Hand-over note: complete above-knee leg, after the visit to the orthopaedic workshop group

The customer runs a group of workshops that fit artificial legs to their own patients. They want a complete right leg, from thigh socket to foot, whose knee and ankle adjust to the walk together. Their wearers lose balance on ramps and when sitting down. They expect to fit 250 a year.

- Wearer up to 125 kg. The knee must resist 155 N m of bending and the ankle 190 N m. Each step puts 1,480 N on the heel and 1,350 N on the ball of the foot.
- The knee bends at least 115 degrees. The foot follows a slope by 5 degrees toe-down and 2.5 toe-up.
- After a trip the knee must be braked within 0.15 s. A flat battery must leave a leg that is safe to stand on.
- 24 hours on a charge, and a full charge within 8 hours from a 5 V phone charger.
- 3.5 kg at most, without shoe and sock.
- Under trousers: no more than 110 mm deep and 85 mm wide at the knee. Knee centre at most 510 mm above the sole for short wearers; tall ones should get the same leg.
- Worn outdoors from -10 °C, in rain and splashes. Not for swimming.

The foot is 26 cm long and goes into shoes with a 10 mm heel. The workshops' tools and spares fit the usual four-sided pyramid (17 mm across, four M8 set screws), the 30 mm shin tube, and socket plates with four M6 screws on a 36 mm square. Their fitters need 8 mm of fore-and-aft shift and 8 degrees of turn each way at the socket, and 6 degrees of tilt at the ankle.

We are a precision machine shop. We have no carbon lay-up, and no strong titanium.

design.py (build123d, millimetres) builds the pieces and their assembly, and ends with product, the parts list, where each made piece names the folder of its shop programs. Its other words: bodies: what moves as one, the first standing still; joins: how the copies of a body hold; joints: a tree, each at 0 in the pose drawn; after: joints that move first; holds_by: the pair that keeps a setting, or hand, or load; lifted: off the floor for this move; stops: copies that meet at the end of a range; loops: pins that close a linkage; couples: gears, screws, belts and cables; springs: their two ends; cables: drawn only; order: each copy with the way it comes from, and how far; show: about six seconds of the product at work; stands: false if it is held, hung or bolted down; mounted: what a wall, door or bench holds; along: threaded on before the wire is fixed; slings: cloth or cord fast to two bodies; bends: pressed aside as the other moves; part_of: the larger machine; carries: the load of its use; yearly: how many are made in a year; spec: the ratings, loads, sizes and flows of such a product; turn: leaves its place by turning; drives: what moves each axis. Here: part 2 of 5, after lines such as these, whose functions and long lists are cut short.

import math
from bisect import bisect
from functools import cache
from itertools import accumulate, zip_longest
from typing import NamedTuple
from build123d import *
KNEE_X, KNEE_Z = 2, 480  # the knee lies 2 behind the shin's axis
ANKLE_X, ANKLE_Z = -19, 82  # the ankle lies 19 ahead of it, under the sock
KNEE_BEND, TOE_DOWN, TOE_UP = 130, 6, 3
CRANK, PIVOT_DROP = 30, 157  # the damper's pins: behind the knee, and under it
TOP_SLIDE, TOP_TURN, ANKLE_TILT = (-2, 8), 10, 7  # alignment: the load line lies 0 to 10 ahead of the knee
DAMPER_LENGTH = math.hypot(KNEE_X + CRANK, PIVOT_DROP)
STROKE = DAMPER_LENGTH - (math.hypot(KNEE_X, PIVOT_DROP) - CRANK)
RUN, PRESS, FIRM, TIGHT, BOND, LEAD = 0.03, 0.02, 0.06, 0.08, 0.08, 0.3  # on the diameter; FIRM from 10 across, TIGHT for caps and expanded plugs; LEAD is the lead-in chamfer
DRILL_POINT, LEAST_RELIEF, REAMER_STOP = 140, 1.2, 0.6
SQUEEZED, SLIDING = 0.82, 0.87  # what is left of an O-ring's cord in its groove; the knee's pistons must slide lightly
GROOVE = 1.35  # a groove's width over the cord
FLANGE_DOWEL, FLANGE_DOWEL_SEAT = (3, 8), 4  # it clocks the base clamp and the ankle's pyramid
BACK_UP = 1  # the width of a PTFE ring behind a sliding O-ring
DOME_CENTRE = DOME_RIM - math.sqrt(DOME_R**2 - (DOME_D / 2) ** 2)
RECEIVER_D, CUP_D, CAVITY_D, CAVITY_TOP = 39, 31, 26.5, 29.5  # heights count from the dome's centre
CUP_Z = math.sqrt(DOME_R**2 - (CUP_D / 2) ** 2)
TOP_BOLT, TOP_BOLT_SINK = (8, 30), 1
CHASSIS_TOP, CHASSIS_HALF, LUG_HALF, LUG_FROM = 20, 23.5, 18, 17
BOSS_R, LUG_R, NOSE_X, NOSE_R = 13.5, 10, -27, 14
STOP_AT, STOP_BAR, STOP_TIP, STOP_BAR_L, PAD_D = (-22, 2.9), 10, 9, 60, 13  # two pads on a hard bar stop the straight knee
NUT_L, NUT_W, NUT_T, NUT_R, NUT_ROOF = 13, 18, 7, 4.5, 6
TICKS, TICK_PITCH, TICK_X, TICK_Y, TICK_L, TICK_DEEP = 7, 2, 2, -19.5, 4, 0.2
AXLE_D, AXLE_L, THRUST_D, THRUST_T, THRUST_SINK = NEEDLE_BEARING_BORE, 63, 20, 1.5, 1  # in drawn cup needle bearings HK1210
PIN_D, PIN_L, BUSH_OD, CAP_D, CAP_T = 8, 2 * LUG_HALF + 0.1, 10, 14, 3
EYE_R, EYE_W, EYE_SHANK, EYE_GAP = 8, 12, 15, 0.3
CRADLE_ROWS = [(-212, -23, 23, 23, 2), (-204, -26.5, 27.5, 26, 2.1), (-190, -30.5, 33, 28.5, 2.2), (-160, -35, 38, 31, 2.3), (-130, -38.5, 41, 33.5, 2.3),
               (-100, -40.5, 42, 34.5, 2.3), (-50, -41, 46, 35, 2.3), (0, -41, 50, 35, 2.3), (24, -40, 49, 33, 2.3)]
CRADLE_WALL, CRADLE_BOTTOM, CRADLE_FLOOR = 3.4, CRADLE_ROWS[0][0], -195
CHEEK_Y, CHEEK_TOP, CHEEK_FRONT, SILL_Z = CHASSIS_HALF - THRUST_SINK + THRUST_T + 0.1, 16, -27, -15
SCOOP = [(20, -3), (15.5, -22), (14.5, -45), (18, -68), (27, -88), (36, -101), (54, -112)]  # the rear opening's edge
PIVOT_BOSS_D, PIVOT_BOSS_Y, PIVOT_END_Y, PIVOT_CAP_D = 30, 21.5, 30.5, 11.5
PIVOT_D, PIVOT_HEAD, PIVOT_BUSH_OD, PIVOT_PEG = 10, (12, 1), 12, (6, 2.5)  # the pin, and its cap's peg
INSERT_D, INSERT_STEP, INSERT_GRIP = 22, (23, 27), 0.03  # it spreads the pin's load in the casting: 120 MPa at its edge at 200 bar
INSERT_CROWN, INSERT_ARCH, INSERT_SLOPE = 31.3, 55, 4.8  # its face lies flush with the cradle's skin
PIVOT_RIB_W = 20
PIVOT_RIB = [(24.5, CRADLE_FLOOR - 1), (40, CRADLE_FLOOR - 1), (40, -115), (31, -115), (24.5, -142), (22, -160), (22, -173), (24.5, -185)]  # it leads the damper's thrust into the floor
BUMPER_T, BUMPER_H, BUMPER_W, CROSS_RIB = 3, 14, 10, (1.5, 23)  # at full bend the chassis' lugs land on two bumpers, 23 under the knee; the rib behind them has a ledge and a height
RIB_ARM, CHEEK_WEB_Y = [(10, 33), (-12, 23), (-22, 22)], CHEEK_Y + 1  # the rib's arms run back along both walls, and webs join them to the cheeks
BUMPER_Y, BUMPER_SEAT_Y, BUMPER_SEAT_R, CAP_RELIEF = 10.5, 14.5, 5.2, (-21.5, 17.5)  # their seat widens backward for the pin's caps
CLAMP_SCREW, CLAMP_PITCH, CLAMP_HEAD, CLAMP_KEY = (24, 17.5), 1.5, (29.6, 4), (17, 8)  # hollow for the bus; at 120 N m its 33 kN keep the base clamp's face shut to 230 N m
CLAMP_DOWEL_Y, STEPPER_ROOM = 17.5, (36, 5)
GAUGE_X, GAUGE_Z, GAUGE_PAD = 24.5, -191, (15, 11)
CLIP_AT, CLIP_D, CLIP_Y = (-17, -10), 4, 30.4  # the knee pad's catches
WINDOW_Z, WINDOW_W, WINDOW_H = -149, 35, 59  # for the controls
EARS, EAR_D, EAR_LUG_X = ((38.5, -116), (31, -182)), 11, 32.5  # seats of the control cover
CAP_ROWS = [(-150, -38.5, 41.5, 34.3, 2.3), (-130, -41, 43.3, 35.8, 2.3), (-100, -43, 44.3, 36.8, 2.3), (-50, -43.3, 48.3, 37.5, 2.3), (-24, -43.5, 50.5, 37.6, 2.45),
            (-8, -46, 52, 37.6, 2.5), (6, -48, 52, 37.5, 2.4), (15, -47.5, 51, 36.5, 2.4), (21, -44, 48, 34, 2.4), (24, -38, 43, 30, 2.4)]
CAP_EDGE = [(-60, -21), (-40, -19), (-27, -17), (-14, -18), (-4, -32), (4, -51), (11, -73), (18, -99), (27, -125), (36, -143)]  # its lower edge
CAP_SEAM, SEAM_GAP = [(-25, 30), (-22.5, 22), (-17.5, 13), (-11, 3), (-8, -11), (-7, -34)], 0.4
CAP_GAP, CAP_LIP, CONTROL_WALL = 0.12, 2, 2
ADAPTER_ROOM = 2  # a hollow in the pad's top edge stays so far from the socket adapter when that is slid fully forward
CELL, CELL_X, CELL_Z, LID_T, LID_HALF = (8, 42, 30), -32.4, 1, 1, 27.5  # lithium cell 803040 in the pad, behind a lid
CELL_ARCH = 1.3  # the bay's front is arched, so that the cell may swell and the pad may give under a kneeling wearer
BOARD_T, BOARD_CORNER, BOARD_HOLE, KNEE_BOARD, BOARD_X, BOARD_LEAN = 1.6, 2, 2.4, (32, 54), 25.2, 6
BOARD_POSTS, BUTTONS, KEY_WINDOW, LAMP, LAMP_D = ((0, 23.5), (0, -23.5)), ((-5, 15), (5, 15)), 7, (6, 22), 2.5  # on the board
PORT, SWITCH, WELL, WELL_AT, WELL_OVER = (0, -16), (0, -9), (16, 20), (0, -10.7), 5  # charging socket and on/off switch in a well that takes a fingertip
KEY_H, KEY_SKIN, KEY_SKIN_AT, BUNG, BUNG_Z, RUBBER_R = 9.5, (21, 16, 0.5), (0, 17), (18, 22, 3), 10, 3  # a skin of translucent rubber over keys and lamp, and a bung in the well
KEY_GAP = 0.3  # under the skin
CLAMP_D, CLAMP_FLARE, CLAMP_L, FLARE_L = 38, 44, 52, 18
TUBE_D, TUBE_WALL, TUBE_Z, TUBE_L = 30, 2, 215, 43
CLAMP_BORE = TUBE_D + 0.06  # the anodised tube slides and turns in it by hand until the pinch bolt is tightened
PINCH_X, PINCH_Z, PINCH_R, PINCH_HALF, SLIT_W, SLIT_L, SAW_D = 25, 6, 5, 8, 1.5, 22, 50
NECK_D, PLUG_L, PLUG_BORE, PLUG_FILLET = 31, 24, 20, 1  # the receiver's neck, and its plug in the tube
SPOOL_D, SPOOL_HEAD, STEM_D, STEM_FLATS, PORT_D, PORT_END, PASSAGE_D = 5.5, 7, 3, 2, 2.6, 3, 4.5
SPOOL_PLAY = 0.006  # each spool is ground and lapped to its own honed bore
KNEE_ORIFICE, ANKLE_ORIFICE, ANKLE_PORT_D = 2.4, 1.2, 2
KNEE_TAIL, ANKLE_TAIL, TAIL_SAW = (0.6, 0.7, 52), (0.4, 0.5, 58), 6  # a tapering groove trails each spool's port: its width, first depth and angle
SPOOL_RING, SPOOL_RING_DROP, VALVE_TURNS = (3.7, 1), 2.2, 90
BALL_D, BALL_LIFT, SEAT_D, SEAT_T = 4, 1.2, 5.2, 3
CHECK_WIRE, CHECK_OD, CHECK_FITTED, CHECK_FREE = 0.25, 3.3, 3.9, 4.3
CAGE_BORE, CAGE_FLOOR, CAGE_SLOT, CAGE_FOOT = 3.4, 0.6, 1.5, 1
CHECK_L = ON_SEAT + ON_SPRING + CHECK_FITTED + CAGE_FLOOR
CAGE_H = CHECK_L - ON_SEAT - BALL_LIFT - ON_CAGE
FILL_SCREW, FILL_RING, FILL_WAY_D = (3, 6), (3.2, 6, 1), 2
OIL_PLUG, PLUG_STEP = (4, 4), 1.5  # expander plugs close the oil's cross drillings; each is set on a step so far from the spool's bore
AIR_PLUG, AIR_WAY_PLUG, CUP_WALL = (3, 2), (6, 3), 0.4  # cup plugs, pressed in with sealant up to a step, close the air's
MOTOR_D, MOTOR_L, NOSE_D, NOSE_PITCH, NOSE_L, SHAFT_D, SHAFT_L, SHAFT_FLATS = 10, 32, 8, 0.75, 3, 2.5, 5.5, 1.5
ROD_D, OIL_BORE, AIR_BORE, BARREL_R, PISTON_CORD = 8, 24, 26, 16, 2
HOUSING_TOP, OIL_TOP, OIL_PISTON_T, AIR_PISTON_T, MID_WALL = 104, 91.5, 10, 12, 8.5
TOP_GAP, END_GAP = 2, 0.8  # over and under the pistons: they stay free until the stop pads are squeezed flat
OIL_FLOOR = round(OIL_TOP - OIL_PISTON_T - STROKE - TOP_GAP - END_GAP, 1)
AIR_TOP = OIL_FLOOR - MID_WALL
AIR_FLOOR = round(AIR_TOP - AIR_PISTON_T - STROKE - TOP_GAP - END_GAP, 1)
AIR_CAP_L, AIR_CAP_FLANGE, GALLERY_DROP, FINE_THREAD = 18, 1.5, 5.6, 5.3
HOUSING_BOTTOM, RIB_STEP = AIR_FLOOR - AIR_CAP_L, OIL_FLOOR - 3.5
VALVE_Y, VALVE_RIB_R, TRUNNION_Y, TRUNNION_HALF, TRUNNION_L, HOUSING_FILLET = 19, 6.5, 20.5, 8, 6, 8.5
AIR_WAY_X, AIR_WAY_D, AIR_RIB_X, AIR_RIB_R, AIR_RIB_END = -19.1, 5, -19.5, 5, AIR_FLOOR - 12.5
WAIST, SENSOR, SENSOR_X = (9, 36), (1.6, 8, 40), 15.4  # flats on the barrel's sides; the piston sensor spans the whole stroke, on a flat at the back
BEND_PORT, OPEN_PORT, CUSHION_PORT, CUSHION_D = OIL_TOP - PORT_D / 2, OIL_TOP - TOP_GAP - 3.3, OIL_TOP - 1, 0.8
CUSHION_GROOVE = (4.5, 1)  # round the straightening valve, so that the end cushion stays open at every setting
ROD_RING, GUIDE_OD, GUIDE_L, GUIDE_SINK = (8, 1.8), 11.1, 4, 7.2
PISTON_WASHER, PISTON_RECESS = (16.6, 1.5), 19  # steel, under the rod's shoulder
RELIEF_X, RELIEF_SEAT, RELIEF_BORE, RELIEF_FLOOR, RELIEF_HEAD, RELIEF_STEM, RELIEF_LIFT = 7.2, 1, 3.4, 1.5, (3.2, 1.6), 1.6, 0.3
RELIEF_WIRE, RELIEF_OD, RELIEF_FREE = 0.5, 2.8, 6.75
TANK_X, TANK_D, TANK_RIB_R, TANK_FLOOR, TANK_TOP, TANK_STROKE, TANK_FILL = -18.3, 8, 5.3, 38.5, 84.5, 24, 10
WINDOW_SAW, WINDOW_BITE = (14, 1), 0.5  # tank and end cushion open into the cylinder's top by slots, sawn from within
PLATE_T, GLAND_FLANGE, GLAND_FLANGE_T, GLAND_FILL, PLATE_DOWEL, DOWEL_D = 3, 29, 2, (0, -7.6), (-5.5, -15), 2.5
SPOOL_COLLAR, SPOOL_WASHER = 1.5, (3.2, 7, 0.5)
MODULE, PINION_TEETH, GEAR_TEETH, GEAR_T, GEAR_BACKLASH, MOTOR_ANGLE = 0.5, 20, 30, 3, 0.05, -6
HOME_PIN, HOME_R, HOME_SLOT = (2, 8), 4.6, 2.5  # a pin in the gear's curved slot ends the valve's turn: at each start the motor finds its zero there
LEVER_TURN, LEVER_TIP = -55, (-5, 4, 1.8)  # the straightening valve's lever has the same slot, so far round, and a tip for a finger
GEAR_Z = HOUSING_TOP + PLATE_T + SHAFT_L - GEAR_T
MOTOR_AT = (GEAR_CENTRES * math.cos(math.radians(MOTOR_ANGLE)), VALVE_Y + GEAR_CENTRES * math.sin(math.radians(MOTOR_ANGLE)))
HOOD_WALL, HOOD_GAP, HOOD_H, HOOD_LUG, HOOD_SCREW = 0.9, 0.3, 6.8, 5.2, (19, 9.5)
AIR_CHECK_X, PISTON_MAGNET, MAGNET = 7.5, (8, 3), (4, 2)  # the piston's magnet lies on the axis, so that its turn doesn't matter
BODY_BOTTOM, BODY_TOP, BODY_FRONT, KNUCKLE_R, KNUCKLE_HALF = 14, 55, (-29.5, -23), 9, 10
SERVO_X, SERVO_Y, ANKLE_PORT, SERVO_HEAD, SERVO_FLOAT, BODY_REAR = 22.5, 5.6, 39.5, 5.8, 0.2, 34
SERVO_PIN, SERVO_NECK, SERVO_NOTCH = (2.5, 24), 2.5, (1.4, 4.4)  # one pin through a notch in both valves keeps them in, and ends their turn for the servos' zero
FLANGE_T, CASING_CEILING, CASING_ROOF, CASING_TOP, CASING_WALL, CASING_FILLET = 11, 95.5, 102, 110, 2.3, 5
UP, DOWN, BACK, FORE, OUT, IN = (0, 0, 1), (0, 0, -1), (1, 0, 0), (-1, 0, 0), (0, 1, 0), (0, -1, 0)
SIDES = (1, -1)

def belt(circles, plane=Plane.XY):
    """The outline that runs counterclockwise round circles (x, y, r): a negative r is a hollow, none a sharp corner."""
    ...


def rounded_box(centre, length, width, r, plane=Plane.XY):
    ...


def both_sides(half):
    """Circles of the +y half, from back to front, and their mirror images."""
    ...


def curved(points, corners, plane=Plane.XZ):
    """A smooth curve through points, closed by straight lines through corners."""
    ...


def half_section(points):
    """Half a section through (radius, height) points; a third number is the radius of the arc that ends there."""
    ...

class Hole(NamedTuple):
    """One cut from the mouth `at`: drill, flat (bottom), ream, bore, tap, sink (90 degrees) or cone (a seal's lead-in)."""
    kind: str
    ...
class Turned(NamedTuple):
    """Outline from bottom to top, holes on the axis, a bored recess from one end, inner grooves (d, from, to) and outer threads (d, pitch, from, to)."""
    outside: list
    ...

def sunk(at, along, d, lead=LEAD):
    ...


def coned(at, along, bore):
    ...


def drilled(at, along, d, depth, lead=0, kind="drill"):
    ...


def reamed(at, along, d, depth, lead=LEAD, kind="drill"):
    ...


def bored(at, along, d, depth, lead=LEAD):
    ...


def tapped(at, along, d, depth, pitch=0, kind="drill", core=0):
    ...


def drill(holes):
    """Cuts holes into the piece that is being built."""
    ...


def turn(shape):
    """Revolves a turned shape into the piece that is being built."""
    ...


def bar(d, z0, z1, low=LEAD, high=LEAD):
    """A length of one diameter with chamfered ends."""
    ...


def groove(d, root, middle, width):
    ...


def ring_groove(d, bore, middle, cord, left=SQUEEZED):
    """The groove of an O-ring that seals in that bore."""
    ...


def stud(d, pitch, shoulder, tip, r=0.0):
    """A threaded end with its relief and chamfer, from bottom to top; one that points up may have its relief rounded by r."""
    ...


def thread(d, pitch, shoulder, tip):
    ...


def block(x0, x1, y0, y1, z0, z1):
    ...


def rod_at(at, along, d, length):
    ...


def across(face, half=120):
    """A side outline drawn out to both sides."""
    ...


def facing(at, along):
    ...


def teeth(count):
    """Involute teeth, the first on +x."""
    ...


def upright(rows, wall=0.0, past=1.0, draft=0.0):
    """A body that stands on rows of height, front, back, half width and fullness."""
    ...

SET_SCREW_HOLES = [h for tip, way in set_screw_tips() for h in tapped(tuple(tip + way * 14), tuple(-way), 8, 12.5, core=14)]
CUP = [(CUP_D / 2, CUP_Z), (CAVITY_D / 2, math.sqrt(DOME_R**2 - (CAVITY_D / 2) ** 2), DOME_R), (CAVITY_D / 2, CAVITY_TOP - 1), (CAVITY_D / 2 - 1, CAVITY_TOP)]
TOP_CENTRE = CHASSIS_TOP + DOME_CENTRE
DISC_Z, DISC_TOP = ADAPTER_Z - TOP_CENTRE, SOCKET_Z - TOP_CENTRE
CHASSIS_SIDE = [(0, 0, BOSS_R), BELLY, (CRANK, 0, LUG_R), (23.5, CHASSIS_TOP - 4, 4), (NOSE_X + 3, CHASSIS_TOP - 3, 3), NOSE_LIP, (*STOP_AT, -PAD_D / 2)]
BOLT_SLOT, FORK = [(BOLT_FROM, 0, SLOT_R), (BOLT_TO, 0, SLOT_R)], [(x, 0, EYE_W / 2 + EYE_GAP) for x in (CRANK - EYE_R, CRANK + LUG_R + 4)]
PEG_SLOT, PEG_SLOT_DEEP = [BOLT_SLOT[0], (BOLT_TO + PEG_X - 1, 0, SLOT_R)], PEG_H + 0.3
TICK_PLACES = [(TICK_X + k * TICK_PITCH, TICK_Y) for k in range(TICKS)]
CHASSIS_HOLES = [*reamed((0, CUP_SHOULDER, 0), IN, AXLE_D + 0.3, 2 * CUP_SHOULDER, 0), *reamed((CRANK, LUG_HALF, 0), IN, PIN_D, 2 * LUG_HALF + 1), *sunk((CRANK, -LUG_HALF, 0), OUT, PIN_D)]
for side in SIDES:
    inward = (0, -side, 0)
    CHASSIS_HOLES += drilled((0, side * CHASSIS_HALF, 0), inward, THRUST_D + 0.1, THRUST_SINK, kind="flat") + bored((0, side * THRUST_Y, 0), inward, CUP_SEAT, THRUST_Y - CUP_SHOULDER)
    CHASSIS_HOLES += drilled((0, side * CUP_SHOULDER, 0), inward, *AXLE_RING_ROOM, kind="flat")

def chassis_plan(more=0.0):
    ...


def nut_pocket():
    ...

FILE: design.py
def make_chassis():
    with BuildPart() as chassis:
        extrude(belt(CHASSIS_SIDE, Plane.XZ), CHASSIS_HALF, both=True)
        extrude(belt(chassis_plan()), 30, both=True, mode=Mode.INTERSECT)
        for side in SIDES:
            add(block(LUG_FROM, 50, *sorted((side * LUG_HALF, side * 30)), -20, 30), mode=Mode.SUBTRACT)
        extrude(nut_pocket(), 40, dir=DOWN, mode=Mode.SUBTRACT)
        for slot in (FORK, BOLT_SLOT):
            extrude(belt(slot), 25, both=True, mode=Mode.SUBTRACT)
        extrude(belt(PEG_SLOT, Plane.XY.offset(CHASSIS_TOP)), PEG_SLOT_DEEP, dir=DOWN, mode=Mode.SUBTRACT)
        with BuildSketch(Plane.XY.offset(CHASSIS_TOP)), Locations(*TICK_PLACES):  # the scale of the top slide
            SlotOverall(TICK_L, 1, rotation=90)
        extrude(amount=-TICK_DEEP, mode=Mode.SUBTRACT)
        drill(CHASSIS_HOLES)
    return chassis.part


NUT_HOLES = tapped((0, 0, NUT_T), DOWN, TOP_BOLT[0], NUT_T + 2.5)


def make_slide_nut():
    with BuildPart() as nut:
        with BuildSketch():
            RectangleRounded(NUT_L, NUT_W, NUT_R)
        extrude(amount=NUT_T)
        drill(NUT_HOLES)
    return nut.part


def pin_shape(d, length):
    return Turned(bar(d, -length / 2, length / 2, 0.5, 0.5), [h for side in SIDES for h in tapped((0, 0, side * length / 2), (0, 0, -side), 4, 8.5)])


AXLE, PIN = pin_shape(AXLE_D - 0.01, AXLE_L), pin_shape(PIN_D - RUN, PIN_L)
PIN_CAP = Turned(bar(CAP_D, 0, CAP_T, 0, 0.6), drilled((0, 0, CAP_T), DOWN, 4.5, CAP_T + 1, 2.3))
STOP_SEAT, PAD_L = STOP_BAR_L / 2 - CHEEK_Y, CHEEK_Y - 0.1  # the bar is pressed in up to its shoulder, and the pads fill the room between the cheeks
STOP_PIN = Turned([*bar(STOP_TIP, 0, STOP_SEAT, high=0), *bar(STOP_BAR, STOP_SEAT, STOP_BAR_L, 0.2)])
STOP_PAD = Turned(bar(PAD_D, -PAD_L / 2, PAD_L / 2), drilled((0, 0, PAD_L / 2), DOWN, STOP_BAR - 0.1, PAD_L + 1, LEAD) + sunk((0, 0, -PAD_L / 2), UP, STOP_BAR - 0.1))


def make_knee_axle():
    with BuildPart() as axle:
        turn(AXLE)
    return axle.part


def make_pin():
    with BuildPart() as pin:
        turn(PIN)
    return pin.part


def make_pin_cap():
    with BuildPart() as cap:
        turn(PIN_CAP)
    return cap.part


def make_stop_bar():
    with BuildPart() as stop:
        turn(STOP_PIN)
    return stop.part


def make_stop_pad():  # polyurethane
    with BuildPart() as pad:
        turn(STOP_PAD)
    return pad.part


# ---- Cradle and its covers
CRADLE_DRAFT = 1.5
STOP_X = KNEE_X + STOP_AT[0]
BENT_LUG = Vector(KNEE_X, 0) + Vector(CRANK, 0).rotate(Axis.Z, -KNEE_BEND)
BUMPER_X, BUMPER_Z = BENT_LUG.X - LUG_R - BUMPER_T, BENT_LUG.Y
CRADLE_HOLES = [*reamed((KNEE_X, 36, 0), IN, AXLE_D + 0.02, 72, 0), *sunk((KNEE_X, -AXLE_L / 2, 0), OUT, AXLE_D, 0.5),
                *reamed((STOP_X, -36, STOP_AT[1]), OUT, STOP_BAR - PRESS, 14, 0, "flat"), *reamed((STOP_X, -36, STOP_AT[1]), OUT, STOP_TIP - PRESS, 72, 0),
                *tapped((0, 0, CRADLE_BOTTOM), UP, CLAMP_SCREW[0], CRADLE_FLOOR - STEPPER_ROOM[1] - CRADLE_BOTTOM + 2 * CLAMP_PITCH, CLAMP_PITCH, "flat"),
                *reamed((0, 33, -PIVOT_DROP), IN, INSERT_D, 66, 0, "flat")]
for side in SIDES:
    inward = (0, -side, 0)
    CRADLE_HOLES += drilled((KNEE_X, side * 37, 0), inward, CAP_D + 1, 37 - AXLE_L / 2, kind="flat") + drilled((CLIP_AT[0], side * 35, CLIP_AT[1]), inward, CLIP_D, 12, kind="flat")
    CRADLE_HOLES += bored((0, side * 33, -PIVOT_DROP), inward, INSERT_STEP[0], 33 - INSERT_STEP[1], 0)
    CRADLE_HOLES += reamed((0, side * CLAMP_DOWEL_Y, CRADLE_BOTTOM), UP, FLANGE_DOWEL[0] + 0.1, FLANGE_DOWEL[1] - FLANGE_DOWEL_SEAT + 0.5)
for x, z in EARS:
    CRADLE_HOLES += drilled((x + 6, 0, z), FORE, EAR_D + 0.5, 6, kind="flat") + tapped((x, 0, z), FORE, 3, 8)


def cradle_side(more=0.0):
    """What the cradle keeps as seen from the side: a sill at the front, two cheeks, and a scoop at the back."""
    scoop = [(x + more, z + more * k / len(SCOOP)) for k, (x, z) in enumerate(SCOOP)]
    top, front, sill, rear = CHEEK_TOP + more, CHEEK_FRONT - more, SILL_Z + more, scoop[0][0]
    with BuildSketch(Plane.XZ) as side:
        with BuildLine():
            Spline(*scoop)
            Polyline(scoop[-1], (scoop[-1][0], -260), (-70, -260), (-70, sill), (front, sill), (front, top - 7))
            RadiusArc((front, top - 7), (front + 7, top), 7)
            Line((front + 7, top), (rear - 16, top))
            TangentArc((rear - 16, top), scoop[0], tangent=(1, 0))
        make_face()
    return across(side.sketch.face(), 60)


def window(less=0.0):
    with BuildSketch(Plane.YZ.offset(20)) as sketch, Locations((0, WINDOW_Z)):
        RectangleRounded(WINDOW_W - 2 * less, WINDOW_H - 2 * less, 4 - less)
    return Solid.extrude(sketch.sketch.face(), Vector(40, 0, 0))


@cache
def cradle_skin(wall=0.0):
    return upright(CRADLE_ROWS, wall, draft=CRADLE_DRAFT)


def cradle_bosses(stock=0.0):
    """What stands into the cradle's room: bosses for the axle, stop bar and lower pivots, the floor, the bumpers' rib, and pads for gauges and cover screws."""
    cheek = belt([(KNEE_X, 0, BOSS_R), (STOP_X, STOP_AT[1] - 1, 9)], Plane.XZ)
    web = belt([(KNEE_X, 0, BOSS_R - 2), (CHEEK_FRONT - 5, 0), (CHEEK_FRONT - 5, SILL_Z - CROSS_RIB[1] + 1)], Plane.XZ)
    arms = belt(both_sides([*RIB_ARM, (BUMPER_X + CROSS_RIB[0], BUMPER_SEAT_Y)]))
    wide, high = GAUGE_PAD
    room, deep = STEPPER_ROOM
    bosses = [block(-60, 60, -60, 60, -300, CRADLE_FLOOR).cut(rod_at((0, 0, -310), UP, CLAMP_SCREW[0] - 2 * stock - 1, 200), rod_at((0, 0, CRADLE_FLOOR - deep), UP, room, 2 * deep)),
              block(-60, RIB_ARM[0][0] - 1, -60, 60, SILL_Z - CROSS_RIB[1], SILL_Z) - Solid.extrude(arms, Vector(0, 0, -60)),
              *(block(lug, 60, -wide / 2, wide / 2, z - 7, z + 6.5) for lug, (_, z) in zip((EAR_LUG_X, GAUGE_X), EARS))]
    for side in SIDES:
        bosses += [Solid.extrude(Pos(0, side * (CHEEK_Y - stock), 0) * cheek, Vector(0, side * 20, 0)),
                   Solid.extrude(Pos(0, side * CHEEK_WEB_Y, 0) * web, Vector(0, side * 20, 0)), rod_at((0, side * PIVOT_BOSS_Y, -PIVOT_DROP), (0, side, 0), PIVOT_BOSS_D, 20),
                   Solid.extrude(belt([(side * y, z) for y, z in PIVOT_RIB][::side], Plane.YZ.offset(-PIVOT_RIB_W / 2)), Vector(PIVOT_RIB_W, 0, 0)),
                   block(*sorted((side * GAUGE_X, side * 60)), -wide / 2, wide / 2, CRADLE_FLOOR - 1, CRADLE_FLOOR + high)]
    return bosses


def bumper_seat():
    return belt(both_sides([(*CAP_RELIEF, BUMPER_SEAT_R), (BUMPER_X + BUMPER_SEAT_R, BUMPER_SEAT_Y, BUMPER_SEAT_R)]), Plane.XY.offset(BUMPER_Z - BUMPER_H / 2))


def make_cradle():
    with BuildPart() as cradle:
        add(cradle_skin())
        add(cradle_skin(CRADLE_WALL).cut(*cradle_bosses()), mode=Mode.SUBTRACT)
        add(cradle_side(), mode=Mode.INTERSECT)
        add([window(), block(-60, 60, -CHEEK_Y, CHEEK_Y, SILL_Z, 30)], mode=Mode.SUBTRACT)
        extrude(bumper_seat(), 20, dir=UP, mode=Mode.SUBTRACT)
        drill(CRADLE_HOLES)
    return cradle.part


def make_bend_bumper():  # hard polyurethane, cupped to the lug: 155 N m press the pair with 6.7 kN, or 26 MPa
    with BuildPart() as bumper:
        with BuildSketch():
            Rectangle(LUG_R, BUMPER_H, align=(Align.MIN, Align.CENTER))
            with Locations((BUMPER_T + LUG_R, 0)):
                Circle(LUG_R, mode=Mode.SUBTRACT)
        extrude(amount=BUMPER_W)
    return bumper.part


def control_outline(more=0.0):
    return window(0.75 - more).fuse(*(rod_at((x, 0, z), BACK, EAR_D + 2 * more, 20) for x, z in EARS))


@cache
def knee_cap():
    """The matte skin over the knee, which the seam parts into a pad and two guards."""
    depth, width, height = CELL
    edge = across(curved(CAP_EDGE, [(70, CAP_EDGE[-1][1]), (70, 40), (CAP_EDGE[0][0], 40)]), 60)
    brow = block(-70, SCOOP[0][0] - 12, -60, 60, SILL_Z - 5, 40).fuse(across(belt([(SCOOP[0][0] - 18, 3, 20.5), (-10, 3, 20.5)], Plane.XZ), 60))
    bay, bar_room = (CELL_X - depth / 2 - 0.6, width / 2 + 0.5), STOP_BAR / 2 + 0.3
    arch = curved([bay, (bay[0] - CELL_ARCH, 0), (bay[0], -bay[1])], [(0, -bay[1]), (0, bay[1])], Plane.XY.offset(SILL_Z - 0.2))
    with BuildPart() as cap:
        add(upright(CAP_ROWS, draft=CRADLE_DRAFT))
        add(edge & brow.fuse(cradle_side(CAP_LIP)), mode=Mode.INTERSECT)
        add(cradle_skin(-CAP_GAP) & cradle_side(0.4), mode=Mode.SUBTRACT)
        add(cradle_skin(CRADLE_WALL - 0.5) & block(CHEEK_FRONT + 1, 70, -60, 60, -200, CHEEK_TOP - 1), mode=Mode.SUBTRACT)
        add(block(CHEEK_FRONT - 0.2, 24, -CHEEK_Y - 0.4, CHEEK_Y + 0.4, SILL_Z - 10, CHEEK_TOP + 0.4), mode=Mode.SUBTRACT)  # the chassis swings here
        add(Pos(KNEE_X, 0, 0) * Solid.extrude(belt(chassis_plan(THRUST_T + 0.5)), Vector(0, 0, 40)), mode=Mode.SUBTRACT)
        add(Solid.extrude(arch, Vector(0, 0, CELL_Z + height / 2 - SILL_Z + 0.6)), mode=Mode.SUBTRACT)  # the cell's bay
        add(block(STOP_X - bar_room, STOP_X + 2, -STOP_BAR_L / 2 - 0.3, STOP_BAR_L / 2 + 0.3, STOP_AT[1] - bar_room, STOP_AT[1] + bar_room), mode=Mode.SUBTRACT)  # for the stop bar's ends
        add(block(CELL_X + depth / 2, 0, -LID_HALF - 0.2, LID_HALF + 0.2, SILL_Z - 0.2, CELL_Z + height / 2 + 0.4), mode=Mode.SUBTRACT)
    return cap.part


def before_seam(shift):
    seam = [(x + shift, z) for x, z in CAP_SEAM]
    return across(curved(seam, [(-70, seam[-1][1]), (-70, seam[0][1])]), 60)


def make_knee_pad():
    with BuildPart() as pad:
        add(knee_cap())
        add(before_seam(-SEAM_GAP / 2), mode=Mode.INTERSECT)
        add(rod_at((-TOP_SLIDE[1], 0, TOP_CENTRE + CUP_Z - ADAPTER_ROOM), UP, RECEIVER_D + 2 * ADAPTER_ROOM, DISC_Z - CUP_Z), mode=Mode.SUBTRACT)
        for side in SIDES:  # catches with a sloping lead-in
            add(facing((CLIP_AT[0], side * CLIP_Y, CLIP_AT[1]), (0, side, 0)) * Solid.revolve(half_section(bar(CLIP_D - 0.4, 0, 3, 0.3, 0)), 360, Axis.Z))
    return pad.part


def make_cell_lid():  # the cheeks keep it in the pad
    depth, width, height = CELL
    rear = CELL_X + depth / 2 + 0.2
    with BuildPart() as lid:
        add(block(rear, rear + LID_T, -LID_HALF, LID_HALF, SILL_Z, CELL_Z + height / 2))
        add(block(CELL_X - depth / 2 - 0.4, rear, -width / 2 - 0.3, width / 2 + 0.3, SILL_Z, SILL_Z + LID_T))
        add(block(CELL_X, rear, -3, 3, SILL_Z, CELL_Z), mode=Mode.SUBTRACT)  # for the leads
    return lid.part


@cache
def make_inner_guard():
    with BuildPart() as guard:
        add(knee_cap())
        add(before_seam(SEAM_GAP / 2), mode=Mode.SUBTRACT)
        add(block(-70, 70, -SEAM_GAP / 2, 60, -200, 40), mode=Mode.SUBTRACT)
        add(block(20, 70, -WINDOW_W / 2 - 0.5, 1, -200, EARS[0][1] + EAR_D / 2 + 0.5), mode=Mode.SUBTRACT)  # clear of the control cover
    return guard.part


def make_outer_guard():
    with BuildPart() as guard:
        add(mirror(make_inner_guard(), Plane.XZ, mode=Mode.PRIVATE))
    return guard.part


BOARD_PLACE = Pos(BOARD_X, 0, WINDOW_Z) * Rot(0, BOARD_LEAN, 0) * Plane.YZ.location
EAR_SCREW_X = [x + 2.6 for x, _ in EARS]
KEY_SKIN_PLACE, BUNG_PLACE = BOARD_PLACE * Pos(*KEY_SKIN_AT, BOARD_T + KEY_H + KEY_GAP), BOARD_PLACE * Pos(*WELL_AT, BUNG_Z)


def tablet(size, more=0.0, low=0.0, high=20.0):
    """A rounded rectangle of that size, or so much larger all round, drawn out along z."""
    return Solid.extrude(rounded_box((0, 0), size[0] + 2 * more, size[1] + 2 * more, RUBBER_R + more, Plane.XY.offset(low)), Vector(0, 0, high - low))


def make_control_cover():
    inside = [BUNG_PLACE * tablet(BUNG, 1.2, BOARD_T + WELL_OVER - BUNG_Z), KEY_SKIN_PLACE * tablet(KEY_SKIN, 1.5, -1.5),
              *(BOARD_PLACE * rod_at((x, y, BOARD_T), UP, 5, 20) for x, y in BOARD_POSTS), *(rod_at((x, 0, z), BACK, EAR_D + 1, 20) for x, z in EARS)]
    with BuildPart() as cover:
        add(cradle_skin() & control_outline().fuse(*inside[2:4]))
        add(cradle_skin(CONTROL_WALL).cut(*inside), mode=Mode.SUBTRACT)
        add([BUNG_PLACE * tablet(WELL, low=-BUNG_Z + BOARD_T + 1), BUNG_PLACE * tablet(BUNG, -0.2), KEY_SKIN_PLACE * tablet(KEY_SKIN, 0.2)], mode=Mode.SUBTRACT)
        add(BUNG_PLACE * rod_at((0, BUNG[1] / 2 - 1.5, BUNG[2] - 0.8), UP, 7, 10), mode=Mode.SUBTRACT)  # for a fingernail
        for x, y in BUTTONS:
            add(BOARD_PLACE * block(x - KEY_WINDOW / 2, x + KEY_WINDOW / 2, y - KEY_WINDOW / 2, y + KEY_WINDOW / 2, 0, 20), mode=Mode.SUBTRACT)
        add(BOARD_PLACE * rod_at((*LAMP, 0), UP, LAMP_D, 20), mode=Mode.SUBTRACT)
        for x, y in BOARD_POSTS:
            add(BOARD_PLACE * rod_at((x, y, 0), UP, 1.7, BOARD_T + 6.5), mode=Mode.SUBTRACT)
        for x, (_, z) in zip(EAR_SCREW_X, EARS):
            drill(drilled((x, 0, z), FORE, 3.4, 6, 1.66) + drilled((x, 0, z), BACK, 7, 5, kind="flat"))
    return cover.part


def rubber_plate(size):
    with BuildPart() as plate:
        with BuildSketch():
            RectangleRounded(*size[:2], RUBBER_R)
        extrude(amount=size[2])
    return plate.part


def make_key_skin():
    return rubber_plate(KEY_SKIN)


def make_port_bung():
    return rubber_plate(BUNG)


def bare_board(size, holes):
    with BuildPart() as board:
        with BuildSketch():
            RectangleRounded(*size, BOARD_CORNER)
            with Locations(*holes):
                Circle(BOARD_HOLE / 2, mode=Mode.SUBTRACT)
        extrude(amount=BOARD_T)
    return board.part


def make_knee_board():
    return bare_board(KNEE_BOARD, BOARD_POSTS)


PIVOT_TIP, INSERT_END, PIVOT_SHOULDER = TRUNNION_Y - TRUNNION_L + 0.3, TRUNNION_Y + 0.1, PIVOT_END_Y - PIVOT_HEAD[1]
PIVOT = Turned([*bar(PIVOT_D - RUN, PIVOT_TIP, INSERT_END, 0.4, 0), *bar(PIVOT_D + PRESS, INSERT_END + LEAD, PIVOT_SHOULDER, 0, 0), *bar(PIVOT_HEAD[0], PIVOT_SHOULDER, PIVOT_END_Y, 0, 0.2)],
               drilled((0, 0, PIVOT_END_Y), DOWN, *PIVOT_PEG, LEAD, "flat") + tapped((0, 0, PIVOT_END_Y - PIVOT_PEG[1]), DOWN, 5, 5))
INSERT = Turned([*bar(INSERT_D + INSERT_GRIP, INSERT_END, INSERT_STEP[1], 0.6, 0), *bar(INSERT_STEP[0] + INSERT_GRIP, INSERT_STEP[1], INSERT_CROWN + 1.2, 0.2, 0)],
                reamed((0, 0, INSERT_END), UP, PIVOT_D, INSERT_CROWN - INSERT_END + 2, 0)
                + drilled((0, 0, INSERT_CROWN + 1.2), DOWN, PIVOT_HEAD[0] + 0.2, INSERT_CROWN + 1.2 - PIVOT_SHOULDER, kind="flat"))
INSERT_CHAMFER = sunk((0, 0, PIVOT_SHOULDER), DOWN, PIVOT_D)
INSERT_AXIS = Pos(0, 0, INSERT_CROWN) * Rot(0, -INSERT_SLOPE, 0) * Pos(0, 0, -INSERT_ARCH)  # of its arched face; x points up the shin


def hex_socket(top, across_flats, depth):
    """Sinks a hexagon into the piece that is being built."""
    corners = [tuple(Vector(across_flats / math.sqrt(3), 0).rotate(Axis.Z, 60 * k))[:2] for k in range(6)]
    add(Solid.extrude(belt(corners, Plane.XY.offset(top)), Vector(0, 0, -depth)), mode=Mode.SUBTRACT)


def make_pivot_insert():  # pressed in up to its step, and painted like the cradle
    with BuildPart() as insert:
        turn(INSERT)
        drill(INSERT_CHAMFER)
        add(INSERT_AXIS * Rot(90, 0, 0) * rod_at((-INSERT_D, 0, 0), BACK, 2 * INSERT_ARCH, 2 * INSERT_D), mode=Mode.INTERSECT)
    return insert.part


def make_pivot_pin():  # pressed in up to its head with retaining compound; a thread under the cap draws it out
    with BuildPart() as pin:
        turn(PIVOT)
    return pin.part


# ---- Base clamp, tube and receiver
CLAMP_Z = CRADLE_BOTTOM - CLAMP_L
TUBE_SEAT = TUBE_Z + TUBE_L - KNEE_Z - CLAMP_Z
CLAMP_LEDGE = TUBE_SEAT + CLAMP_HEAD[1]  # the hollow screw's head bears here, and the tube on that head

CLAMP = Turned([*bar(CLAMP_D, 0, CLAMP_L - FLARE_L, 1, 0), (CLAMP_FLARE / 2, CLAMP_L, -56)],
               drilled((0, 0, 0), UP, CLAMP_SCREW[0] + 0.5, CLAMP_L + 1, kind="flat"), [(CLAMP_BORE / 2 + 0.5, 0), (CLAMP_BORE / 2, 0.5), (CLAMP_BORE / 2, CLAMP_LEDGE)])
CLAMP_DOWELS = [h for side in SIDES for h in reamed((0, side * CLAMP_DOWEL_Y, CLAMP_L), DOWN, FLANGE_DOWEL[0] - 0.01, FLANGE_DOWEL_SEAT, 0.2)]
HOLLOW_SCREW = Turned([*bar(CLAMP_HEAD[0], -CLAMP_HEAD[1], 0), *bar(CLAMP_SCREW[0], 0, CLAMP_SCREW[1], 0, 1)],
                      drilled((0, 0, CLAMP_SCREW[1]), DOWN, CLAMP_KEY[0], CLAMP_SCREW[1] + CLAMP_HEAD[1] + 1, 0.5), threads=[(CLAMP_SCREW[0], CLAMP_PITCH, CLAMP_SCREW[1], 3.5)])
PINCH_FILLET = 3.5
PINCH_HOLES = tapped((PINCH_X, -PINCH_HALF, PINCH_Z), OUT, 5, 2 * PINCH_HALF + 2) + drilled((PINCH_X, -PINCH_HALF, PINCH_Z), OUT, 5.5, PINCH_HALF, kind="flat")
SAW_X = TUBE_D / 2 + SAW_D / 2 - 3


LUG_ROOT, LUG_TOP = math.sqrt((CLAMP_D / 2 + PINCH_FILLET) ** 2 - (PINCH_HALF + PINCH_FILLET) ** 2), PINCH_Z + PINCH_R
LUG_PLAN = both_sides([(PINCH_X + PINCH_R, PINCH_HALF), (LUG_ROOT, PINCH_HALF + PINCH_FILLET, -PINCH_FILLET), (0, 0, CLAMP_D / 2)])
LUG_SIDE = [(PINCH_X, PINCH_Z, PINCH_R), (10, LUG_TOP), (10, PINCH_Z - PINCH_R)]


def make_base_clamp():
    with BuildPart() as clamp:
        extrude(belt(LUG_PLAN), LUG_TOP)
        extrude(belt(LUG_SIDE, Plane.XZ), CLAMP_D, both=True, mode=Mode.INTERSECT)
        turn(CLAMP)
        drill(PINCH_HOLES + CLAMP_DOWELS)
        extrude(belt([(SAW_X, -SAW_D, SAW_D / 2), (SAW_X, SLIT_L, SAW_D / 2)], Plane.XZ), SLIT_W / 2, both=True, mode=Mode.SUBTRACT)
    return clamp.part


def make_clamp_screw():
    with BuildPart() as screw:
        turn(HOLLOW_SCREW)
        hex_socket(CLAMP_KEY[1] - CLAMP_HEAD[1], *CLAMP_KEY)
    return screw.part


TUBE_BORE = TUBE_D - 2 * TUBE_WALL
TUBE_CHAMFER = sunk((0, 0, 0), UP, TUBE_BORE, PLUG_FILLET)  # clear of the fillet at the plug's root


def make_shin_tube():
    with BuildPart() as tube:
        add(make_sleeve(TUBE_BORE, TUBE_D, TUBE_L))
        drill(TUBE_CHAMFER)
    return tube.part


ANKLE_CENTRE = ANKLE_Z + CASING_TOP + DOME_CENTRE
TUBE_END, PLUG_R = TUBE_Z - ANKLE_CENTRE, (TUBE_BORE - BOND) / 2
RECEIVER = Turned([*bar(RECEIVER_D, CUP_Z, TUBE_END - 4, 1, 0.8), (NECK_D / 2, TUBE_END - 4), (NECK_D / 2, TUBE_END),
                   (PLUG_R + PLUG_FILLET, TUBE_END), (PLUG_R, TUBE_END + PLUG_FILLET, -PLUG_FILLET), *bar(2 * PLUG_R, TUBE_END, TUBE_END + PLUG_L, 0, 0.6)[1:]],
                  drilled((0, 0, CUP_Z), UP, PLUG_BORE, TUBE_END + PLUG_L - CUP_Z + 1, kind="flat"), CUP)


def make_receiver():  # of steel, since its plug bears 160 MPa at every toe-off
    with BuildPart() as receiver:
        turn(RECEIVER)
        drill(SET_SCREW_HOLES)
    return receiver.part


# ---- Rotary and check valves
SPOOL_OD = SPOOL_D - SPOOL_PLAY


def spool_shape(port, head, stem=0.0, cushion=0.0):
    """A rotary valve under its collar at z = 0: oil passes between the side port and the bore in its end."""
    end = port - PORT_END
    outside = [*bar(SPOOL_OD, end, end + 1, 0.2, 0)[:2], *(groove(SPOOL_OD, CUSHION_GROOVE[0], cushion, CUSHION_GROOVE[1]) if cushion else []),
               *ring_groove(SPOOL_OD, SPOOL_D, -SPOOL_RING_DROP, SPOOL_RING[1]), (SPOOL_OD / 2, 0),
               *bar(SPOOL_HEAD, 0, head - 0.05, 0, 0.2), *(bar(STEM_D, head - 0.05, stem, 0, 0.2) if stem else [])]
    return Turned(outside, drilled((0, 0, end), UP, PORT_D, (cushion or port) + PORT_D / 2 - end))


def spool_port(z, d):
    """It faces +x."""
    return drilled((SPOOL_D / 2, 0, z), FORE, d, SPOOL_D / 2 - 0.5)


def tail_way(tail):
    """The way of the saw's centre, which backs out of the spool as it goes round from the port: the valve shuts by degrees."""
    _, deep, angle = tail
    return Edge.make_three_point_arc(*(Vector((SPOOL_D + TAIL_SAW) / 2 - deep * (1 - share), 0).rotate(Axis.Z, -angle * share) for share in (0, 0.55, 1.1)))


def tail_groove(tail, z):
    """Cuts that groove into the piece that is being built."""
    with BuildSketch(Plane.XY.offset(z), mode=Mode.PRIVATE) as sawn:
        SlotArc(tail_way(tail), TAIL_SAW)
    extrude(sawn.sketch, tail[0] / 2, both=True, mode=Mode.SUBTRACT)


COLLAR_Z, SERVO_COLLAR_Z = HOUSING_TOP - SPOOL_WASHER[2] - SPOOL_COLLAR, BODY_TOP - NOSE_L - SERVO_FLOAT - SPOOL_WASHER[2] - SERVO_HEAD
GEAR_SEAT = GEAR_Z - COLLAR_Z
BEND_SPOOL = spool_shape(BEND_PORT - COLLAR_Z, SPOOL_COLLAR, GEAR_SEAT + GEAR_T)
STRAIGHT_SPOOL = spool_shape(OPEN_PORT - COLLAR_Z, SPOOL_COLLAR, GEAR_SEAT + GEAR_T, CUSHION_PORT - COLLAR_Z)
ANKLE_SPOOL = spool_shape(ANKLE_PORT - SERVO_COLLAR_Z, SERVO_HEAD)
BEND_PORTS, ANKLE_PORTS = spool_port(BEND_PORT - COLLAR_Z, KNEE_ORIFICE), spool_port(ANKLE_PORT - SERVO_COLLAR_Z, ANKLE_ORIFICE)
STRAIGHT_PORTS = spool_port(OPEN_PORT - COLLAR_Z, KNEE_ORIFICE) + spool_port(CUSHION_PORT - COLLAR_Z, CUSHION_D)
SERVO_POCKET, SERVO_POCKET_Z = (SHAFT_D + 0.8, SHAFT_FLATS + 0.02, SHAFT_FLATS / 2), 0.3  # the servo's flats lose 1 degree in it; the head's rim stays whole for its thrust washer
SERVO_CAM = [(0, 0, SERVO_NECK), (-SERVO_NECK, -SPOOL_HEAD), (SPOOL_HEAD, -SPOOL_HEAD), (SPOOL_HEAD, SERVO_NECK)]  # what the notch leaves: two flats a quarter turn apart
SEAT_RING = Turned([*bar(SEAT_D - 0.3, 0, REAMER_STOP, 0, 0), *bar(SEAT_D + PRESS, REAMER_STOP + 0.3, SEAT_T, 0, 0.1)], drilled((0, 0, SEAT_T), DOWN, PORT_D, SEAT_T + 1))
CAGE = Turned(bar(SEAT_D - 0.1, 0, CAGE_H, 0.1, 0.1), drilled((0, 0, CAGE_H), DOWN, CAGE_BORE, CAGE_H - CAGE_FLOOR, kind="flat") + drilled((0, 0, CAGE_H), DOWN, PORT_D, CAGE_H + 1))


def geared_valve(spool, ports):
    with BuildPart() as valve:
        turn(spool)
        drill(ports)
        tail_groove(KNEE_TAIL, ports[0].at[2])
        with PolarLocations(0, 2):
            add(block(-STEM_D, STEM_D, STEM_FLATS / 2, STEM_D, GEAR_SEAT, GEAR_SEAT + GEAR_T), mode=Mode.SUBTRACT)
    return valve.part


def make_bending_valve():
    return geared_valve(BEND_SPOOL, BEND_PORTS)


def make_straightening_valve():
    return geared_valve(STRAIGHT_SPOOL, STRAIGHT_PORTS)


def make_ankle_valve():
    low, high = SERVO_NOTCH
    with BuildPart() as valve:
        turn(ANKLE_SPOOL)
        drill(ANKLE_PORTS)
        tail_groove(ANKLE_TAIL, ANKLE_PORTS[0].at[2])
        extrude(rounded_box((0, 0), *SERVO_POCKET, Plane.XY.offset(SERVO_POCKET_Z)), SERVO_HEAD, dir=UP, mode=Mode.SUBTRACT)
        with BuildSketch(Plane.XY.offset(low)):
            Circle(SPOOL_HEAD / 2 + 1)
            add(belt(SERVO_CAM), mode=Mode.SUBTRACT)
        extrude(amount=high - low, mode=Mode.SUBTRACT)
    return valve.part


def make_seat_ring():
    with BuildPart() as ring:
        turn(SEAT_RING)
    return ring.part


def make_ball_cage():  # it stops the lifted ball, and the flow passes through its slots
    with BuildPart() as cage:
        turn(CAGE)
        with PolarLocations(0, 2, angular_range=180):
            add(block(-SEAT_D, SEAT_D, -CAGE_SLOT / 2, CAGE_SLOT / 2, CAGE_FOOT, CAGE_H), mode=Mode.SUBTRACT)
    return cage.part


def make_check_spring():
    return make_sleeve(CHECK_OD - 2 * CHECK_WIRE, CHECK_OD, CHECK_FITTED)


def valve_bore(x, y, top, collar, port, floor):
    """A bypass from the top face: the rotary valve, under it the check valve and its ring, then the passage down to the lower port."""
    step, ring = port - PORT_END - 0.2, port - PORT_END - CHECK_L - SEAT_T
    return [*reamed((x, y, top), DOWN, SPOOL_D, top - step, 0, "flat"), *reamed((x, y, step), DOWN, SEAT_D, step - ring - REAMER_STOP, 0, "flat"),
            *coned((x, y, collar), DOWN, SPOOL_D - 0.1), *drilled((x, y, ring), DOWN, PASSAGE_D, ring - floor - PORT_D / 2)]


def fill_port(at, length):
    """The screw's hole through which a cylinder is filled and bled."""
    return tapped(at, DOWN, *FILL_SCREW) + drilled(at, DOWN, FILL_WAY_D, length + 1)


def cross_port(at, along, d, depth, plug=OIL_PLUG):
    return drilled(at, along, *plug, kind="flat") + drilled(at, along, d, depth)


# ---- Knee damper
def rib(x, y, r, side):
    """The centre of the fillet between the barrel and a rib of half width r that points to (x, y)."""
    off = r + HOUSING_FILLET
    way = Vector(x, y).normalized()
    centre = way * math.sqrt((BARREL_R + HOUSING_FILLET) ** 2 - off**2) + Vector(way.Y, -way.X) * off * side
    return (centre.X, centre.Y, -HOUSING_FILLET)


BARREL = (0, 0, BARREL_R)
RIB_FACE, AIR_FACE, LOW_PORT = VALVE_Y + SPOOL_D / 2 + PLUG_STEP + OIL_PLUG[1], AIR_RIB_X - AIR_RIB_R, OIL_FLOOR + PORT_D / 2
VALVE_RIBS = [[BARREL, rib(0, s, VALVE_RIB_R, 1), (0, s * (RIB_FACE - VALVE_RIB_R), VALVE_RIB_R), rib(0, s, VALVE_RIB_R, -1)] for s in SIDES]
OIL_PLAN = [*VALVE_RIBS[0], BARREL, rib(-1, 0, TANK_RIB_R, 1), (TANK_X, 0, TANK_RIB_R), rib(-1, 0, TANK_RIB_R, -1), *VALVE_RIBS[1]]
TRUNNIONS = [[BARREL, rib(0, s, TRUNNION_HALF, 1), (s * (TRUNNION_HALF - 1), s * (TRUNNION_Y - 1), 1), (-s * (TRUNNION_HALF - 1), s * (TRUNNION_Y - 1), 1), rib(0, s, TRUNNION_HALF, -1)] for s in SIDES]
AIR_RIB = [BARREL, rib(-1, 0, AIR_RIB_R, 1), (AIR_RIB_X, 0, AIR_RIB_R), rib(-1, 0, AIR_RIB_R, -1)]
OIL_PORTS = [(1, BEND_PORT, PORT_D), (1, LOW_PORT, PORT_D), (-1, OPEN_PORT, PORT_D), (-1, LOW_PORT, PORT_D)]
AIR_PORTS, THREAD_CORE = (AIR_TOP - 1.2, AIR_FLOOR - GALLERY_DROP), FINE_THREAD + 1.6
HOUSING_HOLES = [*bored((0, 0, HOUSING_TOP), DOWN, OIL_BORE, HOUSING_TOP - OIL_FLOOR, 0), *tapped((0, 0, HOUSING_TOP), DOWN, OIL_BORE + 2, FINE_THREAD, 1, "flat"),
                 *reamed((0, 0, OIL_FLOOR), DOWN, ROD_D + 0.1, MID_WALL + 1, 0), *drilled((0, 0, OIL_FLOOR), DOWN, GUIDE_OD - 0.1, GUIDE_SINK, kind="flat"),
                 Hole("ream", (0, 0, OIL_FLOOR), DOWN, GUIDE_OD, GUIDE_SINK - REAMER_STOP),
                 *bored((0, 0, HOUSING_BOTTOM), UP, AIR_BORE, AIR_TOP - HOUSING_BOTTOM, 0), *tapped((0, 0, HOUSING_BOTTOM), UP, AIR_BORE + 2, FINE_THREAD, 1, "flat"),
                 *coned((0, 0, HOUSING_TOP - THREAD_CORE), DOWN, OIL_BORE), *coned((0, 0, HOUSING_BOTTOM + THREAD_CORE), UP, AIR_BORE),
                 *cross_port((AIR_WAY_X, 0, AIR_RIB_END), UP, AIR_WAY_D, AIR_PORTS[0] - AIR_RIB_END, AIR_WAY_PLUG), *reamed((*PLATE_DOWEL, HOUSING_TOP), DOWN, DOWEL_D - PRESS, 5, 0),
                 *reamed((TANK_X, 0, HOUSING_TOP), DOWN, TANK_D, HOUSING_TOP - TANK_FLOOR - REAMER_STOP, 0, "flat"), *coned((TANK_X, 0, HOUSING_TOP), DOWN, TANK_D),
                 *drilled((TANK_X - TANK_RIB_R, 0, RIB_STEP + 2), BACK, 1.2, 2)]
OIL_WINDOWS = [(TANK_X + (TANK_D + WINDOW_SAW[0]) / 2 - WINDOW_BITE, 0), (0, (SPOOL_D + WINDOW_SAW[0]) / 2 - VALVE_Y - WINDOW_BITE)]
for side, port in ((1, BEND_PORT), (-1, OPEN_PORT)):
    HOUSING_HOLES += drilled((0, side * VALVE_Y, HOUSING_TOP), DOWN, SPOOL_HEAD + 0.25, HOUSING_TOP - COLLAR_Z, kind="flat") + valve_bore(0, side * VALVE_Y, HOUSING_TOP, COLLAR_Z, port, OIL_FLOOR)
    HOUSING_HOLES += bored((0, side * TRUNNION_Y, 0), (0, -side, 0), PIVOT_BUSH_OD, TRUNNION_L)
for side, z, d in OIL_PORTS:
    HOUSING_HOLES += cross_port((0, side * RIB_FACE, z), (0, -side, 0), d, RIB_FACE - OIL_BORE / 2 + 0.5)
for z in AIR_PORTS:
    HOUSING_HOLES += cross_port((AIR_FACE, 0, z), BACK, 2, -AIR_FACE - AIR_BORE / 2 + 0.5, AIR_PLUG)


AIR_PLAN, FOOT_PLAN, FLAT_Y = TRUNNIONS[0] + AIR_RIB + TRUNNIONS[1], TRUNNIONS[0] + TRUNNIONS[1], BARREL_R + 0.2
OIL_PISTON_Z, AIR_PISTON_Z = OIL_TOP - TOP_GAP - OIL_PISTON_T, AIR_TOP - TOP_GAP - AIR_PISTON_T
SENSOR_Z = round(AIR_PISTON_Z + PISTON_MAGNET[1] / 2 - STROKE / 2)  # the middle of the magnet's travel
SENSOR_FLAT = (SENSOR_Z - SENSOR[2] / 2 - 0.2, SENSOR_Z + SENSOR[2] / 2 + 0.2)


def make_damper_housing():
    with BuildPart() as housing:
        for plan, low, high in ((OIL_PLAN, RIB_STEP, HOUSING_TOP), (AIR_PLAN, AIR_RIB_END, RIB_STEP), (FOOT_PLAN, HOUSING_BOTTOM, AIR_RIB_END)):
            extrude(belt(plan, Plane.XY.offset(low)), high - low)
        for side in SIDES:
            add(block(-30, 30, *sorted((side * FLAT_Y, side * 30)), *WAIST), mode=Mode.SUBTRACT)
        add(block(SENSOR_X, 30, -30, 30, *SENSOR_FLAT), mode=Mode.SUBTRACT)
        drill(HOUSING_HOLES)
        with BuildSketch(Plane.XY.offset(CUSHION_PORT)), Locations(*OIL_WINDOWS):
            Circle(WINDOW_SAW[0] / 2)
        extrude(amount=WINDOW_SAW[1] / 2, both=True, mode=Mode.SUBTRACT)
    return housing.part


PLATE_TOP, GLAND_RING_Z, GLAND_NOSE = HOUSING_TOP + PLATE_T, OIL_TOP + 2.7, HOUSING_TOP - FINE_THREAD + 0.2
GLAND = Turned([*bar(OIL_BORE - 0.05, OIL_TOP, OIL_TOP + 1, 0.6, 0)[:2], *ring_groove(OIL_BORE - 0.05, OIL_BORE, GLAND_RING_Z, 2), (OIL_BORE / 2 - 0.025, GLAND_NOSE),
                *stud(OIL_BORE + 2, 1, PLATE_TOP, GLAND_NOSE), *bar(GLAND_FLANGE, PLATE_TOP, PLATE_TOP + GLAND_FLANGE_T, 0)],
               reamed((0, 0, OIL_TOP), UP, ROD_D + 0.1, 19, 0) + bored((0, 0, OIL_TOP), UP, GUIDE_OD, GUIDE_SINK), threads=[thread(OIL_BORE + 2, 1, PLATE_TOP, GLAND_NOSE)])
GLAND_TOP = PLATE_TOP + GLAND_FLANGE_T
GLAND_HOLES = [Hole("drill", (side * 9, 0, GLAND_TOP), DOWN, 3, 4) for side in SIDES] + fill_port((*GLAND_FILL, GLAND_TOP), GLAND_TOP - OIL_TOP)  # two for a pin spanner
GUIDE = Turned(bar(GUIDE_OD + FIRM, 0, GUIDE_L), reamed((0, 0, GUIDE_L), DOWN, ROD_D + FIRM, GUIDE_L + 1, 0.2))  # its bore closes as it is pressed in


def make_gland():
    with BuildPart() as gland:
        turn(GLAND)
        drill(GLAND_HOLES)
    return gland.part


def make_guide_bush():
    with BuildPart() as bush:
        turn(GUIDE)
    return bush.part


def hood_outline(less=0.0):
    return [(*MOTOR_AT, MODULE * (PINION_TEETH + 2) / 2 + HOOD_GAP + HOOD_WALL - less), (0, VALVE_Y, MODULE * (GEAR_TEETH + 2) / 2 + HOOD_GAP + HOOD_WALL - less)]


HOME_PLACES = [(0, VALVE_Y + HOME_R), tuple(Vector(0, -VALVE_Y) + Vector(0, -HOME_R).rotate(Axis.Z, LEVER_TURN))[:2]]
TOP_PLATE_HOLES = [*drilled((0, 0, PLATE_T), DOWN, OIL_BORE + 2.2, PLATE_T + 1, kind="flat"), *tapped((*MOTOR_AT, PLATE_T), DOWN, NOSE_D, PLATE_T + 1.5, NOSE_PITCH),
                   *tapped((*HOOD_SCREW, PLATE_T), DOWN, 2, PLATE_T + 1), *reamed((*PLATE_DOWEL, PLATE_T), DOWN, DOWEL_D + 0.05, PLATE_T + 1, 0),
                   *(h for side in SIDES for h in reamed((0, side * VALVE_Y, PLATE_T), DOWN, STEM_D + 0.1, PLATE_T + 1, 0)),
                   *(h for at in HOME_PLACES for h in reamed((*at, PLATE_T), DOWN, HOME_PIN[0], PLATE_T + 1, 0.2))]


PLATE_PLAN = [(*HOOD_SCREW, 3), *hood_outline(), (TANK_X, 0, TANK_D / 2), (0, -VALVE_Y, VALVE_RIB_R + 1), BARREL]


def make_top_plate():  # it keeps both valves and the tank's plug down, and carries the motor
    with BuildPart() as plate:
        extrude(belt(PLATE_PLAN), PLATE_T)
        drill(TOP_PLATE_HOLES)
    return plate.part


def make_gear_hood():
    with BuildPart() as hood:
        extrude(belt(hood_outline()), HOOD_H)
        extrude(belt([(*HOOD_SCREW, 3), (*MOTOR_AT, 3)]), HOOD_LUG)
        extrude(belt(hood_outline(HOOD_WALL)), HOOD_H - HOOD_WALL, mode=Mode.SUBTRACT)
        drill([Hole("flat", (0, 0, 0), UP, GLAND_FLANGE + 0.5, GLAND_FLANGE_T + 0.3), Hole("flat", (*HOOD_SCREW, 0), UP, 2.4, HOOD_H)])
    return hood.part


PINION = Turned(bar(MODULE * (PINION_TEETH + 2), 0, GEAR_T, 0, 0), drilled((0, 0, GEAR_T), DOWN, SHAFT_FLATS, GEAR_T + 1))
PINION_KEY, PINION_TURN = (SHAFT_D + RUN, SHAFT_FLATS + RUN), MOTOR_ANGLE + 180 / PINION_TEETH
VALVE_GEAR = Turned(bar(MODULE * (GEAR_TEETH + 2), 0, GEAR_T, 0, 0), drilled((0, 0, GEAR_T), DOWN, STEM_FLATS, GEAR_T + 1))
GEAR_KEY = (STEM_D + RUN, STEM_FLATS + RUN)
HOME_PLAY = math.degrees((HOME_SLOT - HOME_PIN[0]) / 2 / HOME_R)
HOME_ARC = Edge.make_circle(HOME_R, start_angle=180 - VALVE_TURNS + HOME_PLAY, end_angle=180 - HOME_PLAY)


def make_pinion():
    with BuildPart() as pinion:
        extrude(teeth(PINION_TEETH), GEAR_T, dir=UP)
        Box(*PINION_KEY, 3 * GEAR_T, mode=Mode.SUBTRACT)
    return pinion.part


def make_valve_gear():
    with BuildPart() as gear:
        extrude(teeth(GEAR_TEETH), GEAR_T, dir=UP)
        Box(*GEAR_KEY, 3 * GEAR_T, mode=Mode.SUBTRACT)
        with BuildSketch():
            SlotArc(HOME_ARC, HOME_SLOT)
        extrude(amount=GEAR_T, both=True, mode=Mode.SUBTRACT)
    return gear.part


LEVER_ARC = HOME_ARC.rotate(Axis.Z, LEVER_TURN)
LEVER_PLAN = [(0, 0, STEM_D), *((p.X, p.Y, HOME_SLOT) for p in LEVER_ARC.positions([0, 0.5])), LEVER_TIP]


def make_valve_lever():  # a finger reaches it beside the damper, through the cradle's open back
    with BuildPart() as lever:
        extrude(belt(LEVER_PLAN), GEAR_T, dir=UP)
        Box(*GEAR_KEY, 3 * GEAR_T, mode=Mode.SUBTRACT)
        with BuildSketch():
            SlotArc(LEVER_ARC, HOME_SLOT)
        extrude(amount=GEAR_T, both=True, mode=Mode.SUBTRACT)
    return lever.part


PISTON_WEB = OIL_PISTON_T - PISTON_WASHER[1]
ROD_FOOT, ROD_HEAD, TAIL_FOOT, OIL_RING_Z, STUD_L = OIL_PISTON_Z + OIL_PISTON_T, DAMPER_LENGTH - EYE_SHANK, AIR_PISTON_Z + AIR_PISTON_T, 2.8, 8.5
DAMPER_ROD = Turned([*bar(5, OIL_PISTON_Z - 7, ROD_FOOT, 0.6, 0), *bar(ROD_D - RUN, ROD_FOOT, ROD_HEAD, 0, 0.4), *stud(6, 1, ROD_HEAD, ROD_HEAD + STUD_L)],
                    threads=[(5, 0.8, OIL_PISTON_Z - 7, OIL_PISTON_Z + 2), thread(6, 1, ROD_HEAD, ROD_HEAD + STUD_L)])
TAIL_ROD = Turned([*stud(6, 1, TAIL_FOOT, TAIL_FOOT - STUD_L), *bar(ROD_D - RUN, TAIL_FOOT, OIL_PISTON_Z, 0.4, 0)], tapped((0, 0, OIL_PISTON_Z), DOWN, 5, 8.5), threads=[thread(6, 1, TAIL_FOOT, TAIL_FOOT - STUD_L)])


def piston_shape(bore, thick, ring_z, holes, recess=(), back_up=0):
    rim = bar(bore - 0.1, 0, thick, 0.7, 0.7)
    return Turned([*rim[:2], *groove(bore - 0.1, bore - 2 * SLIDING * PISTON_CORD, ring_z + back_up / 2, GROOVE * PISTON_CORD + back_up), *rim[2:]], holes, list(recess))


OIL_PISTON = piston_shape(OIL_BORE, OIL_PISTON_T, OIL_RING_Z, reamed((0, 0, PISTON_WEB), DOWN, 5 + RUN, PISTON_WEB + 1, 0.2), bar(PISTON_RECESS, PISTON_WEB, OIL_PISTON_T, 0, 0), BACK_UP)
RELIEF_HOLES = drilled((RELIEF_X, 0, PISTON_WEB), DOWN, RELIEF_BORE, PISTON_WEB - RELIEF_FLOOR, kind="flat") + drilled((RELIEF_X, 0, RELIEF_FLOOR), DOWN, RELIEF_SEAT, RELIEF_FLOOR + 0.5)
THRUST_PLATE = Turned(bar(PISTON_WASHER[0], 0, PISTON_WASHER[1], 0.1, 0.1), drilled((0, 0, PISTON_WASHER[1]), DOWN, 5.3, PISTON_WASHER[1] + 1))
RELIEF_SPRING = (RELIEF_WIRE, RELIEF_OD, PISTON_WEB - RELIEF_FLOOR - RELIEF_HEAD[1], RELIEF_FREE)
